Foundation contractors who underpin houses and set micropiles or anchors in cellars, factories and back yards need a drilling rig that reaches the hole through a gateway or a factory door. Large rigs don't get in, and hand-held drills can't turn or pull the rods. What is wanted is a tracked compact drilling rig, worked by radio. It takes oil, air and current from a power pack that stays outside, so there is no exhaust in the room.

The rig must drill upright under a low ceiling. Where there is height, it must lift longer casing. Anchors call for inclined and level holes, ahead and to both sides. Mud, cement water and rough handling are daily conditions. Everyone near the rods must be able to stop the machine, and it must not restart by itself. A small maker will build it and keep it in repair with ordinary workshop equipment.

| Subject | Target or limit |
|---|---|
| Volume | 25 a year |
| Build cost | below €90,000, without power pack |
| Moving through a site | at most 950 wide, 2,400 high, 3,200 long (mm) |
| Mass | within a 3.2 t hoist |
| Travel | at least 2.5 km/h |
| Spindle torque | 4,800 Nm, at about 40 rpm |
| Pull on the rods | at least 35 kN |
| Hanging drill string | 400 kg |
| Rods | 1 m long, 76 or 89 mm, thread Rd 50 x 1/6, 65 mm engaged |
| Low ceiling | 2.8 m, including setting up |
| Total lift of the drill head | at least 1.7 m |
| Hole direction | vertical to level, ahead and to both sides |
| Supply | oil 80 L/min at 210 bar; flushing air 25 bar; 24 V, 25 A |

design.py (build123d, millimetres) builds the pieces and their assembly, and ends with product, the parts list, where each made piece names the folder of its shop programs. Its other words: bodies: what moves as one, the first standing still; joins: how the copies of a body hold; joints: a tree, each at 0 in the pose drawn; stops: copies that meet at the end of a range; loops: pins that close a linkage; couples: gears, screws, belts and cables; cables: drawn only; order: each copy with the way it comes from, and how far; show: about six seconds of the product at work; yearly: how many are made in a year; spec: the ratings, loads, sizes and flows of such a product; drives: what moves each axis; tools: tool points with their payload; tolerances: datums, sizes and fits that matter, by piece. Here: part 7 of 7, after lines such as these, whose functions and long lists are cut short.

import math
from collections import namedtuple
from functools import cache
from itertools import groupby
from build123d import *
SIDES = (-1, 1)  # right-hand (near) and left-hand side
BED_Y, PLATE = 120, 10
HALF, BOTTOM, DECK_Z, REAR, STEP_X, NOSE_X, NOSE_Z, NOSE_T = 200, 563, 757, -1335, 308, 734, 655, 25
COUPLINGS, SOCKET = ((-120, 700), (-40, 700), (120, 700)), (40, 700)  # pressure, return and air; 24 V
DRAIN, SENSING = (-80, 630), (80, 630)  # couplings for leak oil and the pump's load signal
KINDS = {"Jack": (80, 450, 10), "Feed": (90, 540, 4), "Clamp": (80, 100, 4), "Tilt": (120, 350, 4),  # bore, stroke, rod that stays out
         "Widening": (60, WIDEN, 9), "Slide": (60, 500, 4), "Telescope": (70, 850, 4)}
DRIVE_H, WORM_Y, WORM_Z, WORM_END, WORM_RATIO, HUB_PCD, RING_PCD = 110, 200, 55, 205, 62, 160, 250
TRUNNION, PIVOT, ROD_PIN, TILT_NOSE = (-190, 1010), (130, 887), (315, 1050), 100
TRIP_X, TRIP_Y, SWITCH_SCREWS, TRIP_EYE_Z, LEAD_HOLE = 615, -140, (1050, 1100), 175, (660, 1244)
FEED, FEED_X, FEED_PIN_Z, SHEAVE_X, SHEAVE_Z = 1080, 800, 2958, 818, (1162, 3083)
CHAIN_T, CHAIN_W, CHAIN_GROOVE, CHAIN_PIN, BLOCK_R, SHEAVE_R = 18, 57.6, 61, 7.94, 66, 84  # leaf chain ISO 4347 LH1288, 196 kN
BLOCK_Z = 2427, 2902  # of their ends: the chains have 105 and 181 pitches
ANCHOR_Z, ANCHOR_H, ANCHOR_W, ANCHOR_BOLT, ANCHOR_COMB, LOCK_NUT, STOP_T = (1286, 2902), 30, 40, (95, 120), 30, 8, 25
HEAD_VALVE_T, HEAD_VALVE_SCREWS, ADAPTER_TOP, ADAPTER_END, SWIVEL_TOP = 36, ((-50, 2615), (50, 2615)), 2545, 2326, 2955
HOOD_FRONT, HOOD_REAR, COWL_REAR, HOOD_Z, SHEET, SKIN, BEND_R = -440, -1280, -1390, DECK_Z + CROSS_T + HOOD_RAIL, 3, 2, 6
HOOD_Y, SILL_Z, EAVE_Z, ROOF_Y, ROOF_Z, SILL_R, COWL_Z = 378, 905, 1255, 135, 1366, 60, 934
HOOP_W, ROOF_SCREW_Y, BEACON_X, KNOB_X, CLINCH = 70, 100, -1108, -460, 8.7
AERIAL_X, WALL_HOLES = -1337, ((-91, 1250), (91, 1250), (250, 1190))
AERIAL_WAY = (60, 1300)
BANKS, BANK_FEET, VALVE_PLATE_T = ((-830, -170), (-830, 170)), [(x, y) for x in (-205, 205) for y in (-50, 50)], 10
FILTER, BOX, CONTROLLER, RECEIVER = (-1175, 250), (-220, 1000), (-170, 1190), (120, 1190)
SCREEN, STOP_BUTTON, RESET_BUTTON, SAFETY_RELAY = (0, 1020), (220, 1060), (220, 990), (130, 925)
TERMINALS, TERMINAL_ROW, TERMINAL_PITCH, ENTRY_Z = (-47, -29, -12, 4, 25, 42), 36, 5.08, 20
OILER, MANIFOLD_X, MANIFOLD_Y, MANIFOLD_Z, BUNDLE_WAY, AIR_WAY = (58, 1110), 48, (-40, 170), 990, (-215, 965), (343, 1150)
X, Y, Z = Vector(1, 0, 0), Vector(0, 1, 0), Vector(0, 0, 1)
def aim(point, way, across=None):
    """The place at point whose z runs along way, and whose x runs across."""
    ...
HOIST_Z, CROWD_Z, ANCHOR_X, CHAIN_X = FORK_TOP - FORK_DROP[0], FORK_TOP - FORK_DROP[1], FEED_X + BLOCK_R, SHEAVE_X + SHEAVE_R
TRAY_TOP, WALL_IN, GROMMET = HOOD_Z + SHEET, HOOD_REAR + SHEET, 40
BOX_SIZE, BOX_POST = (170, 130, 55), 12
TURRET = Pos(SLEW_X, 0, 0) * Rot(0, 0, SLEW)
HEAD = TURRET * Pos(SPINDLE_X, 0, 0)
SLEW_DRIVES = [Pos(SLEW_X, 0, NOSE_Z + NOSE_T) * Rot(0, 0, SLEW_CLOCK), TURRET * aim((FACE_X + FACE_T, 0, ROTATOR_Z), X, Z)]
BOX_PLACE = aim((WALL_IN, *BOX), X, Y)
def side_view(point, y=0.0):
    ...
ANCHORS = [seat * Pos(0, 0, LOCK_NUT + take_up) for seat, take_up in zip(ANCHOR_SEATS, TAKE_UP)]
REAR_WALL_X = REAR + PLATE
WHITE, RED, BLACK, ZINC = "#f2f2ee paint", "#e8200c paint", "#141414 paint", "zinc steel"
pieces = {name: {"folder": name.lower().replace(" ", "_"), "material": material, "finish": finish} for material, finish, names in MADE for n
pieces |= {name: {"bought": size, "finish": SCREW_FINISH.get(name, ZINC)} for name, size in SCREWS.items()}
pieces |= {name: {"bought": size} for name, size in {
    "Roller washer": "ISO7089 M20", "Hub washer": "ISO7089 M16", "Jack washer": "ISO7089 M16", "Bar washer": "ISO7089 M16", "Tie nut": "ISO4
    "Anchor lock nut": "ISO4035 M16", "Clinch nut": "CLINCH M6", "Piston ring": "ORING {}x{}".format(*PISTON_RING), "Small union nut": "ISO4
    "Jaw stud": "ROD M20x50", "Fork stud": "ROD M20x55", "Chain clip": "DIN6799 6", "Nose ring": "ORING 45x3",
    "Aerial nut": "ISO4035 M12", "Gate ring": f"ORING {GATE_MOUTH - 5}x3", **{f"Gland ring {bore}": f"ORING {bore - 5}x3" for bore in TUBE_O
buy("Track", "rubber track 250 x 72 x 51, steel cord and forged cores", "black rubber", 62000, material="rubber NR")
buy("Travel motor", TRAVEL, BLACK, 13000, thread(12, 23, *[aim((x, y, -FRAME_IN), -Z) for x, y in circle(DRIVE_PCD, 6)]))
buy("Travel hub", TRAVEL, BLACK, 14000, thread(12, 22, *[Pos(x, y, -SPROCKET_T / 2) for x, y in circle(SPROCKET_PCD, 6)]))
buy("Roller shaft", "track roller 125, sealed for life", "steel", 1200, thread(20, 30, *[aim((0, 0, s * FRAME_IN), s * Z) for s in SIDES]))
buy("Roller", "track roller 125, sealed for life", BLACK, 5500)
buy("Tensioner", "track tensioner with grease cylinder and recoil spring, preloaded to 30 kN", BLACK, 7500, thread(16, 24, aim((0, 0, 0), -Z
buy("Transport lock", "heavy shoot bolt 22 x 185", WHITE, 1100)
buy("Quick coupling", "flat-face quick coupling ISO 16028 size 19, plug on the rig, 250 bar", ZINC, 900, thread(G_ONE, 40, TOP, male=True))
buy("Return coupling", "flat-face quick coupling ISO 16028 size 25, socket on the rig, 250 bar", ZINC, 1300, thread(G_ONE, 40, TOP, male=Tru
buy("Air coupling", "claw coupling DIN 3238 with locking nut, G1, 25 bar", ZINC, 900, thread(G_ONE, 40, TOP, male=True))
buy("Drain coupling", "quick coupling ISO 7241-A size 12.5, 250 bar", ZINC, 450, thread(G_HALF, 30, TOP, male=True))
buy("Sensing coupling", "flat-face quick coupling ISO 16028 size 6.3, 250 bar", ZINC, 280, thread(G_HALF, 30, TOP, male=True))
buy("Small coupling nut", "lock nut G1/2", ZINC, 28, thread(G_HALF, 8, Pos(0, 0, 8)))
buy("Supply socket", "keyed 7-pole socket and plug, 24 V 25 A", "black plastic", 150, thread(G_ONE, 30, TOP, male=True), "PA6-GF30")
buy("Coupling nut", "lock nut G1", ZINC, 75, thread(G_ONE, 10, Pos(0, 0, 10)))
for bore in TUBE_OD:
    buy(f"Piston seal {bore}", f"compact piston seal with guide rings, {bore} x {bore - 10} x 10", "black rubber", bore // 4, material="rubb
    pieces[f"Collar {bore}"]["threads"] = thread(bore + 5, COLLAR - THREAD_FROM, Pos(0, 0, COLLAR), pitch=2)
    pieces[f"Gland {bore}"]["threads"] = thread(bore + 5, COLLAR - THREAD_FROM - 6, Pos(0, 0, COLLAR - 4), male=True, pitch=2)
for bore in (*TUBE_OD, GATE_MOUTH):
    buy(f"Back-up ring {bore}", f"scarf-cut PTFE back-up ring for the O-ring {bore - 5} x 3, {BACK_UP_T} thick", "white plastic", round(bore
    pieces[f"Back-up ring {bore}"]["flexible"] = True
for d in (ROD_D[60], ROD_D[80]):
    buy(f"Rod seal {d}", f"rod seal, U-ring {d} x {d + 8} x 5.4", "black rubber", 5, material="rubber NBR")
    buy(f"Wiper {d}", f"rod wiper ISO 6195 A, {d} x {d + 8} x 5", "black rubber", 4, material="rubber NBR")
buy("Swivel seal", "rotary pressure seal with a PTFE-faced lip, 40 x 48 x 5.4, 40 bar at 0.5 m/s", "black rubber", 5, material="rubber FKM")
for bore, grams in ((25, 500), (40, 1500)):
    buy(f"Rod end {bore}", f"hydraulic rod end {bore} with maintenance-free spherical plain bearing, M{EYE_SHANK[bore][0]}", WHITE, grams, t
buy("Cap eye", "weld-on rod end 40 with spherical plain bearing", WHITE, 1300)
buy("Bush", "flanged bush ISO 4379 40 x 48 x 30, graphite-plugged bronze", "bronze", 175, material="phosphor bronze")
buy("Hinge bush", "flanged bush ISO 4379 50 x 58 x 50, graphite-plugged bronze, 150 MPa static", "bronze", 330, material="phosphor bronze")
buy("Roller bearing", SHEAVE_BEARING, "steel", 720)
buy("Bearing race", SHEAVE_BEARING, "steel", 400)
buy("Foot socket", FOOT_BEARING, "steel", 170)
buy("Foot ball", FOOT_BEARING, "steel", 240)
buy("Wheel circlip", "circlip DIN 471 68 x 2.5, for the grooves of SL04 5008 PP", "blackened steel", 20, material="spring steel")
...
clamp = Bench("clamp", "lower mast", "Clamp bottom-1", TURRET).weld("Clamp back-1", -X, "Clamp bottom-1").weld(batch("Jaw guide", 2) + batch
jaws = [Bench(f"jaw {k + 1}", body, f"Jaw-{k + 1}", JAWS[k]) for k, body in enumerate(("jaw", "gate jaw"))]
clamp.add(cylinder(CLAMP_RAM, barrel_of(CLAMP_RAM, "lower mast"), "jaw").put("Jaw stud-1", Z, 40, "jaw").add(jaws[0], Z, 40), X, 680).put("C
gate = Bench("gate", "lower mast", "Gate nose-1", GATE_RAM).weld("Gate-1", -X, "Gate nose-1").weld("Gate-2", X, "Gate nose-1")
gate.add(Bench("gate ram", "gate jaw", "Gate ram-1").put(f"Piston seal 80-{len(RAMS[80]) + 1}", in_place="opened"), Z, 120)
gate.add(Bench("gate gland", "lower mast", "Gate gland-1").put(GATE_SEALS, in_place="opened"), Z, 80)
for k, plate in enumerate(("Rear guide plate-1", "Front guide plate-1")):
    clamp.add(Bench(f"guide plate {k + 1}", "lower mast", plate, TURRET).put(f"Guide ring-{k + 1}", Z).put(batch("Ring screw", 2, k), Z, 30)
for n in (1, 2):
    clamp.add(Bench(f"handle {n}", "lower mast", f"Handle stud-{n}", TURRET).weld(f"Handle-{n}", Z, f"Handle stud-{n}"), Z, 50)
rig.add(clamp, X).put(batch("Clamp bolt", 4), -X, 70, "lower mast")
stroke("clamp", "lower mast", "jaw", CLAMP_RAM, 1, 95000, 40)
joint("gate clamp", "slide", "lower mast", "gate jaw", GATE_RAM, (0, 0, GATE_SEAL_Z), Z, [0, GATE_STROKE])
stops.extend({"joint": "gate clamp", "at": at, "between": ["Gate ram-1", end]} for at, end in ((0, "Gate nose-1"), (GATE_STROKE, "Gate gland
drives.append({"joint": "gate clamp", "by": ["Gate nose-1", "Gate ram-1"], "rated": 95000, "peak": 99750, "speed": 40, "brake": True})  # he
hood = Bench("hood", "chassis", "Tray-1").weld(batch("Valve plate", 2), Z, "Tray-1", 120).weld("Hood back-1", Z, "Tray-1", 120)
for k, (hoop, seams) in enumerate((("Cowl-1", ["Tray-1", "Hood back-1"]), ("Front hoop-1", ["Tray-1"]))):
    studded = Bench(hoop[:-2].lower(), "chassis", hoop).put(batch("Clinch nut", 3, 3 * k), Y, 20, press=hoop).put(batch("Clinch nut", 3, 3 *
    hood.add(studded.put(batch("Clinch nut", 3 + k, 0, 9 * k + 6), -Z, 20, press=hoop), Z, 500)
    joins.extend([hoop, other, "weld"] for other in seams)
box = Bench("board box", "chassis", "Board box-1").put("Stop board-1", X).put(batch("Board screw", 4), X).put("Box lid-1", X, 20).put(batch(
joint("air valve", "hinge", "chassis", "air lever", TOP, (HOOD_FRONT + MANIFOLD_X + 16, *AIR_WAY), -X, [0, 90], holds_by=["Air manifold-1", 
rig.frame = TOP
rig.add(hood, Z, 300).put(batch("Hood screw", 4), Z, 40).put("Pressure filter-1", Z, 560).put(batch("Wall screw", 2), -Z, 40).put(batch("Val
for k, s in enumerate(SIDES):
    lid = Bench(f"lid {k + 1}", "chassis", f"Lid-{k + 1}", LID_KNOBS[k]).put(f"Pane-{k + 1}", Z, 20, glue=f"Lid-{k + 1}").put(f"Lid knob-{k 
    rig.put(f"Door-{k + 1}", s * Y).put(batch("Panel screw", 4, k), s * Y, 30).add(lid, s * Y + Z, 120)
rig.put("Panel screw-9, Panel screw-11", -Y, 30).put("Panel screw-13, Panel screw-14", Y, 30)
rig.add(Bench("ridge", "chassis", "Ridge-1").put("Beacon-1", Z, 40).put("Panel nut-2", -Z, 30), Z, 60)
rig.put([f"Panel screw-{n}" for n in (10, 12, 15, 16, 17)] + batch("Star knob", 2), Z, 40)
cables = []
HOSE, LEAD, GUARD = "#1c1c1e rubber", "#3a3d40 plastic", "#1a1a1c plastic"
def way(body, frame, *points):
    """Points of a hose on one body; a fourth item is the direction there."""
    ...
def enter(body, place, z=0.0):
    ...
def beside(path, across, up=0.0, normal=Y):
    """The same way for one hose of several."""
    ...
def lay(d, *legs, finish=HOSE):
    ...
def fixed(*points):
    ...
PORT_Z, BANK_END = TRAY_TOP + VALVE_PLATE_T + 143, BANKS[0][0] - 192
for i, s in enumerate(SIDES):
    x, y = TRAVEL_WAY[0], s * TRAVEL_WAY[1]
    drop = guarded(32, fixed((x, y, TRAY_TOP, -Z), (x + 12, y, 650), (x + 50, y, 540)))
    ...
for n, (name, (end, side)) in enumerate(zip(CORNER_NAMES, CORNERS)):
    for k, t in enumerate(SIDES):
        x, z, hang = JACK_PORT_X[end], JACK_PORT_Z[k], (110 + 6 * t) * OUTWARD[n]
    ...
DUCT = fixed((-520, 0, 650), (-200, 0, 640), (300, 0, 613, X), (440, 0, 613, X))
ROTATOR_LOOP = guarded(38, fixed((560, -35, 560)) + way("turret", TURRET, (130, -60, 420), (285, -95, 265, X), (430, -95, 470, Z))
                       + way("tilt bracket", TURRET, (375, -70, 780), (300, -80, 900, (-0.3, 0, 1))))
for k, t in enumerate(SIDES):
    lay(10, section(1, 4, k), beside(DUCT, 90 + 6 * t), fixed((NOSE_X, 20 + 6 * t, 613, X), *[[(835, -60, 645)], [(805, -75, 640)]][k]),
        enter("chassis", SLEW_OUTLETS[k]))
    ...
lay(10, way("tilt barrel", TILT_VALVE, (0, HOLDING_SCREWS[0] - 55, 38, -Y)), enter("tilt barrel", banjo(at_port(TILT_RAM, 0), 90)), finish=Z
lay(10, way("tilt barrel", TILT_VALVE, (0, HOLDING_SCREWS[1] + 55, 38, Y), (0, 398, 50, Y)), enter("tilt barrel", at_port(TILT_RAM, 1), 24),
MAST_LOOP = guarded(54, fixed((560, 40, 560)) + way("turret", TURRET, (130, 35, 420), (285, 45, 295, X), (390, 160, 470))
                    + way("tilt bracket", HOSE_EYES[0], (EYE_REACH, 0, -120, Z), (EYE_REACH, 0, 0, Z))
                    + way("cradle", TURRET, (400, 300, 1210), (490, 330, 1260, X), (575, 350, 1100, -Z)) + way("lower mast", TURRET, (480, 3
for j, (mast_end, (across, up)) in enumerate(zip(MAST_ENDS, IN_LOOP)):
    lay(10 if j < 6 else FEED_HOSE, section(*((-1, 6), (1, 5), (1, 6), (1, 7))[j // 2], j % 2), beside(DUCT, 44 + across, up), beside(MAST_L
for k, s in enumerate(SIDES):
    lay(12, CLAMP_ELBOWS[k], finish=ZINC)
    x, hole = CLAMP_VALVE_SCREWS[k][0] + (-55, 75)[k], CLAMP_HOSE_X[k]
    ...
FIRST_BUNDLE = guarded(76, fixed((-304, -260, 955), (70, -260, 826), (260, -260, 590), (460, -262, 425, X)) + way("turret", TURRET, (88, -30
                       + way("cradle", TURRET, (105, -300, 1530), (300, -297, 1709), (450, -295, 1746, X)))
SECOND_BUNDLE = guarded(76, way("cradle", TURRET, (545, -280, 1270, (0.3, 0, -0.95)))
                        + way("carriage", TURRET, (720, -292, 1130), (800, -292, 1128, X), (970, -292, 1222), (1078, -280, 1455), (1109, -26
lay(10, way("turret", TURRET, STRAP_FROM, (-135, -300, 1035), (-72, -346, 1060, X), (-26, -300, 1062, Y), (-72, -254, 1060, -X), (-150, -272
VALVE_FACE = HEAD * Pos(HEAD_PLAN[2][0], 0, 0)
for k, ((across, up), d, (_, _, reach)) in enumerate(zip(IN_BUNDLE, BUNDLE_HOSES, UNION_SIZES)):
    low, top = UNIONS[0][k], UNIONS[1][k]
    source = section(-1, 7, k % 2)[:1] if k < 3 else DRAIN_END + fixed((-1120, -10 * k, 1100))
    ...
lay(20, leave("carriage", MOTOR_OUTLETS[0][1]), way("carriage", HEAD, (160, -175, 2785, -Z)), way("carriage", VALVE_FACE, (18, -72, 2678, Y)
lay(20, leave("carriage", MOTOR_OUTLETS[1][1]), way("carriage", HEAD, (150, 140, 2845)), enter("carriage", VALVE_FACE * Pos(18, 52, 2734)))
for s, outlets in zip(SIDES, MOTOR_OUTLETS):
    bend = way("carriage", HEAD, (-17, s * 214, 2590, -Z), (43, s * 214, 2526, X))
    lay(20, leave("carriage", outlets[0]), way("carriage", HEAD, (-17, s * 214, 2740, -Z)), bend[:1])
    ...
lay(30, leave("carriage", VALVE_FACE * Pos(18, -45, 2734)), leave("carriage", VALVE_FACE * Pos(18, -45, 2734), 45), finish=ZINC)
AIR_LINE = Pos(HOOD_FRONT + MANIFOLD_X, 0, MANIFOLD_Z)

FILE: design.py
for z, end in ((-28, way("chassis", AIR_LINE, (5, -80, 78), (0, -110, 30, -Z))), (12, way("chassis", AIR_LINE, (8, -190, 100), (55, -215, 55, -Z), (78, -120, 8), (26, -58, 0, -X)))):
    lay(10, fixed((HOOD_FRONT + 52, OILER[0] - 64, OILER[1] + z, -Y)), end)

for s, anchor, z, wrap, end in zip((1, -1), ANCHORS, SHEAVE_Z, (CROWD_Z, HOIST_Z), BLOCK_Z):
    for y in (-CHAIN_T, 0, CHAIN_T):
        lay(CHAIN_T, way("carriage", TURRET, (CHAIN_X, y, end, -s * Z)),
            way("upper mast", TURRET, (CHAIN_X, y, z, -s * Z), (SHEAVE_X, y, z - s * SHEAVE_R, -X), (SHEAVE_X - SHEAVE_R, y, z, s * Z)),
            way("sheave block", TURRET, (FEED_X - BLOCK_R, y, wrap, s * Z), (FEED_X, y, wrap + s * BLOCK_R, X), (ANCHOR_X, y, wrap, -s * Z)),
            enter("upper mast", anchor * Pos(0, s * y, 0), ANCHOR_COMB), finish="blackened steel")

# Supply from the power pack, which stands apart
for k, (y, z) in enumerate((*COUPLINGS, SOCKET, DRAIN, SENSING)):
    d, out = ((32, 90), (32, 90), (34, 60), (16, 60), (18, 70), (12, 60))[k]
    hang = [(-1672, y, 750), (-1820, y, 635, -Z), (-1690, y, 520), (-1530, y + 20, 350, -Z)] if k < 2 else [(-1700 + 40 * k, y, z - 60), (-1750 + 40 * k, y, 380)]
    lay(d, fixed((REAR_WALL_X - out, y, z, -X), *hang, (-1750, y + 90, 120), (-2100, y + 230, d / 2 + 1, (-1, 0.2, 0)), (-2750, y + 250, d / 2, -X)), finish=LEAD if k == 3 else HOSE)
COUPLING_END = REAR_WALL_X + 40
lay(20, fixed((COUPLING_END, *COUPLINGS[0], X), (-1185, -70, 780), (FILTER[0], 70, 858), (FILTER[0], FILTER[1] - 45, TRAY_TOP + 40, Y)))
lay(20, fixed((FILTER[0] + 50, FILTER[1] - 32, TRAY_TOP + 66, X), (BANK_END, BANKS[1][1] + 25, 895, X)))
lay(20, fixed((COUPLING_END, *COUPLINGS[1], X), (-1190, -80, 790), (-1150, -140, 890), (BANK_END, BANKS[0][1], 920, X)))
lay(10, fixed((REAR_WALL_X + 30, *SENSING, X), (-1190, 70, 690), (-1130, 90, 880), (BANK_END, BANKS[1][1] - 35, 930, X)))
for d, z in ((20, 875), (20, 925), (10, 900)):  # pressure, tank and load signal, from bank to bank
    lay(d, fixed((BANKS[1][0] + 192, BANKS[1][1] - 20, z, X), (-560, 70, z, -Y), (-560, -70, z, -Y), (BANKS[0][0] + 192, BANKS[0][1] + 20, z, -X)))
lay(25, fixed((COUPLING_END, *COUPLINGS[2], X), (-1185, 115, 820), (-1100, 90, 1130), (-700, 270, 1190), (HOOD_FRONT, *AIR_WAY, X)))

# 24 V
INLETS = [way("chassis", BOX_PLACE, (x + TERMINAL_PITCH / 2, -BOX_SIZE[1] / 2 - 10, ENTRY_Z, Y), (x + TERMINAL_PITCH / 2, -TERMINAL_ROW - 5.5, ENTRY_Z, Y)) for x in TERMINALS]
OUTLETS = [[(body, p, -t) for body, p, t in inlet[::-1]] for inlet in INLETS]
plug = lambda k: fixed((WALL_IN + 25, CONTROLLER[0] + 6.5 * (k - 4), CONTROLLER[1] - 83, Z))
lay(10, fixed((REAR_WALL_X + 30, *SOCKET, X), (-1225, 20, 780), (-1225, -70, 845), (-1250, BOX[0] + 10, 850, -Y)), INLETS[0], finish=LEAD)
safety_plug = lambda k: fixed((WALL_IN + 25, SAFETY_RELAY[0] + 10 * k - 25, SAFETY_RELAY[1] - 58, Z))
for k, (y, z) in enumerate((STOP_BUTTON, RESET_BUTTON)):
    lay(7, fixed((HOOD_REAR + 40, y, z, X), (-1203, 180, z - 50), (-1203, 150 - 10 * k, 875, -Z), (-1228, 152 - 10 * k, 842, -X)), safety_plug(5 - k), finish=LEAD)
for k, n in enumerate((2, 3)):
    lay(7 + 2 * k, OUTLETS[n], fixed((-1252, BOX[0] + TERMINALS[n] + 45, 868 + 11 * k, Y), (-1252, 60, 836 + 11 * k, Y)), safety_plug(1 - k), finish=LEAD)
lay(6, fixed((BANK_END, BANKS[0][1] - 10, 870, -X), (-1210, BANKS[0][1] - 6, 880, -X)), INLETS[5], finish=LEAD)
lay(6, fixed((BANK_END, BANKS[1][1] - 10, 870, -X), (-1075, 60, 895), (-1110, -90, 900), (-1210, BANKS[0][1], 886, -X)), INLETS[5], finish=LEAD)
for k, n in ((0, 1), (2, 4)):
    y = BOX[0] + TERMINALS[n]
    lay(9, OUTLETS[n], fixed((-1218, y, 886, X), (-1178, y, 930, Z), (-1178, y + 5, 1030, Z), (-1222, CONTROLLER[0] - 28 + 7 * k, 1076, -X)), plug(k), finish=LEAD)
for k, s in enumerate(SIDES):
    lay(9, fixed((BANK_END + 3, s * 285, 905, -X), (-1070, s * 305, 1050), (-1110, s * 150, 1170), (-1205, CONTROLLER[0] - 20 + 13 * k, 1070, -X)), plug(1 + 2 * k), finish=LEAD)
lay(6, fixed((WALL_IN + 25, RECEIVER[0], RECEIVER[1] - 78, -Z), (-1245, 40, 1075), (-1245, -110, 1078)), plug(8), finish=LEAD)
lay(7, fixed((WALL_IN + 25, RECEIVER[0] + 15, RECEIVER[1] - 78, -Z), (-1203, 130, 1000), (-1203, 130, 875, -Z), (-1228, 132, 842, -X)), safety_plug(3), finish=LEAD)
lay(5, fixed((AERIAL_X, 0, ROOF_Z - 14, -Z), (HOOD_REAR, *AERIAL_WAY, X), (WALL_IN + 30, RECEIVER[0] - 40, RECEIVER[1] + 60, -Z)), finish=LEAD)
lay(6, fixed((HOOD_REAR, SCREEN[0], SCREEN[1] - 40, X), (-1235, -40, 1020), (-1235, -120, 1075)), plug(7), finish=LEAD)
lay(5, fixed((BEACON_X, 0, ROOF_Z - 18, -Z), (-1150, -60, 1200), (-1205, -155, 1085)), plug(5), finish=LEAD)
lay(5, fixed((FILTER[0] - 42, FILTER[1] - 37, TRAY_TOP + 80, Z), (-1215, 150, 985), (-1195, 20, 1050), (-1215, -135, 1075)), plug(6), finish=LEAD)
TO_MAST = lambda y: fixed((-1100, y, 1150), (-600, y, 1150), (HOOD_FRONT, BUNDLE_WAY[0] + y / 5, BUNDLE_WAY[1] + 40, X))
lay(7, [(body, p, -t) for body, p, t in safety_plug(2)], fixed((-1228, 120, 842, X), (-1195, 110, 885, Z), (-1180, 0, 1060)), TO_MAST(-130), beside(FIRST_BUNDLE, 0, -30),
    way("cradle", TURRET, (560, -215, 1740), (640, -215, 1560, -Z)), way("lower mast", TURRET, (690, -225, 1230, -Z), (650, -200, 1150), (632, -160, 1190), (TRIP_X, TRIP_Y + 8, SWITCH_SCREWS[1] + 14, -Z)), finish=LEAD)
ENCODERS = [drive * aim((-192, WORM_Y, WORM_Z), -X) for drive in SLEW_DRIVES]
to_duct = lambda y: fixed((WALL_IN + 35, CONTROLLER[0] + y, CONTROLLER[1] - 83, -Z), (-1212, CONTROLLER[0] + y + 8, 1080, X), (-1170, -120 + y, 1040), (-1040, y, 930), (-1000, y, HOOD_Z, -Z), (-850, y, 680))
lay(5, to_duct(12), fixed((-200, 110, 680), (205, HALF - PLATE, 670, Y), (245, HALF + 20, 660, X), (555, HALF + 30, 645, X)), way("chassis", ENCODERS[0], (40, 0, -11, -X)), finish=LEAD)  # clear of the folded arm
lay(5, to_duct(-12), beside(DUCT, -44, 10), beside(ROTATOR_LOOP, 0, 10), way("tilt bracket", TURRET, (290, -125, 930, -Y), (340, -140, 830), (410, -185, 765)), enter("tilt bracket", ENCODERS[1]), finish=LEAD)
lay(6, fixed((WALL_IN + 25, CONTROLLER[0], CONTROLLER[1] - 83, -Z), (-1205, -160, 1080)), TO_MAST(-115), beside(FIRST_BUNDLE, 0, -6), way("cradle", TURRET, (560, -350, 1660), (570, -360, 1480)),
    beside(SECOND_BUNDLE, 0, -6), way("carriage", TURRET, (1100, -225, 2560), (1120, -260, 2760), (1280, -190, 2860)), enter("carriage", VALVE_FACE * Pos(18, 10, 2770)), finish=LEAD)

# Trip wire, with its spring and turnbuckle
for d, top, bottom, finish in ((4, SWITCH_SCREWS[0] - 64, TRIP_EYE_Z + 18, RED), (16, 946, 853, RED), (14, 375, 345, RED), (11, 330, 215, ZINC)):
    lay(d, way("lower mast", TURRET, (TRIP_X, TRIP_Y, top), (TRIP_X, TRIP_Y, bottom)), finish=finish)

product = {
    "name": "Tracked compact drilling rig", "yearly": 25, "pieces": pieces, "bodies": bodies, "joins": joins, "joints": joints, "stops": stops,
    "loops": [{"between": ["tilt rod", "tilt bracket"], "at": point(TURRET, *side_view(ROD_PIN)), "axis": heading(TURRET, Y)}],
    "couples": couples, "drives": drives, "cables": cables, "order": rig.steps,
    "tolerances": {"together": [["Head housing", "Head cover"]]},
    "tools": [{"on": "Rod adapter-1", "at": point(HEAD, z=ADAPTER_END), "payload_kg": 400}],
    "show": [{"move": {"right sprocket": 360, "left sprocket": 360, "right widening": -120, "left widening": -120, "right front jack": -250, "slide": -250}, "seconds": 0.8},
             {"move": {"right sprocket": 720, "left sprocket": 720, "right widening": 0, "left widening": 0, "right front jack": 0, "telescope": -500}, "seconds": 0.8},
             {"move": {"slew": -30, "tilt rod": -60, "rotation": 20}, "seconds": 1},
             {"move": {"slew": 0, "tilt rod": 0, "rotation": 0, "telescope": 0}, "seconds": 1},
             {"move": {"slide": 0}, "seconds": 0.4},
             {"move": {"feed": -FEED, "spindle": -1080}, "seconds": 1.8, "steady": True},
             {"move": {"clamp": 86, "gate clamp": 41}, "seconds": 0.4},
             {"move": {"feed": 0, "spindle": -720}, "seconds": 0.8}],
    "spec": {"grams": 2750000, "volts": 24, "watts": 250,
             "loads": [{"joint": "spindle", "newton_metres": 4800}, *[{"in": f"{kind} barrel-1", "bar": 200} for kind in KINDS], {"in": "Gate nose-1", "bar": 200}],
             "flows": [{"of": "air", "bar": 25, "in": point(HEAD, z=SWIVEL_TOP - 26), "out": point(HEAD, z=ADAPTER_END + 5), "bore": 20}]}}
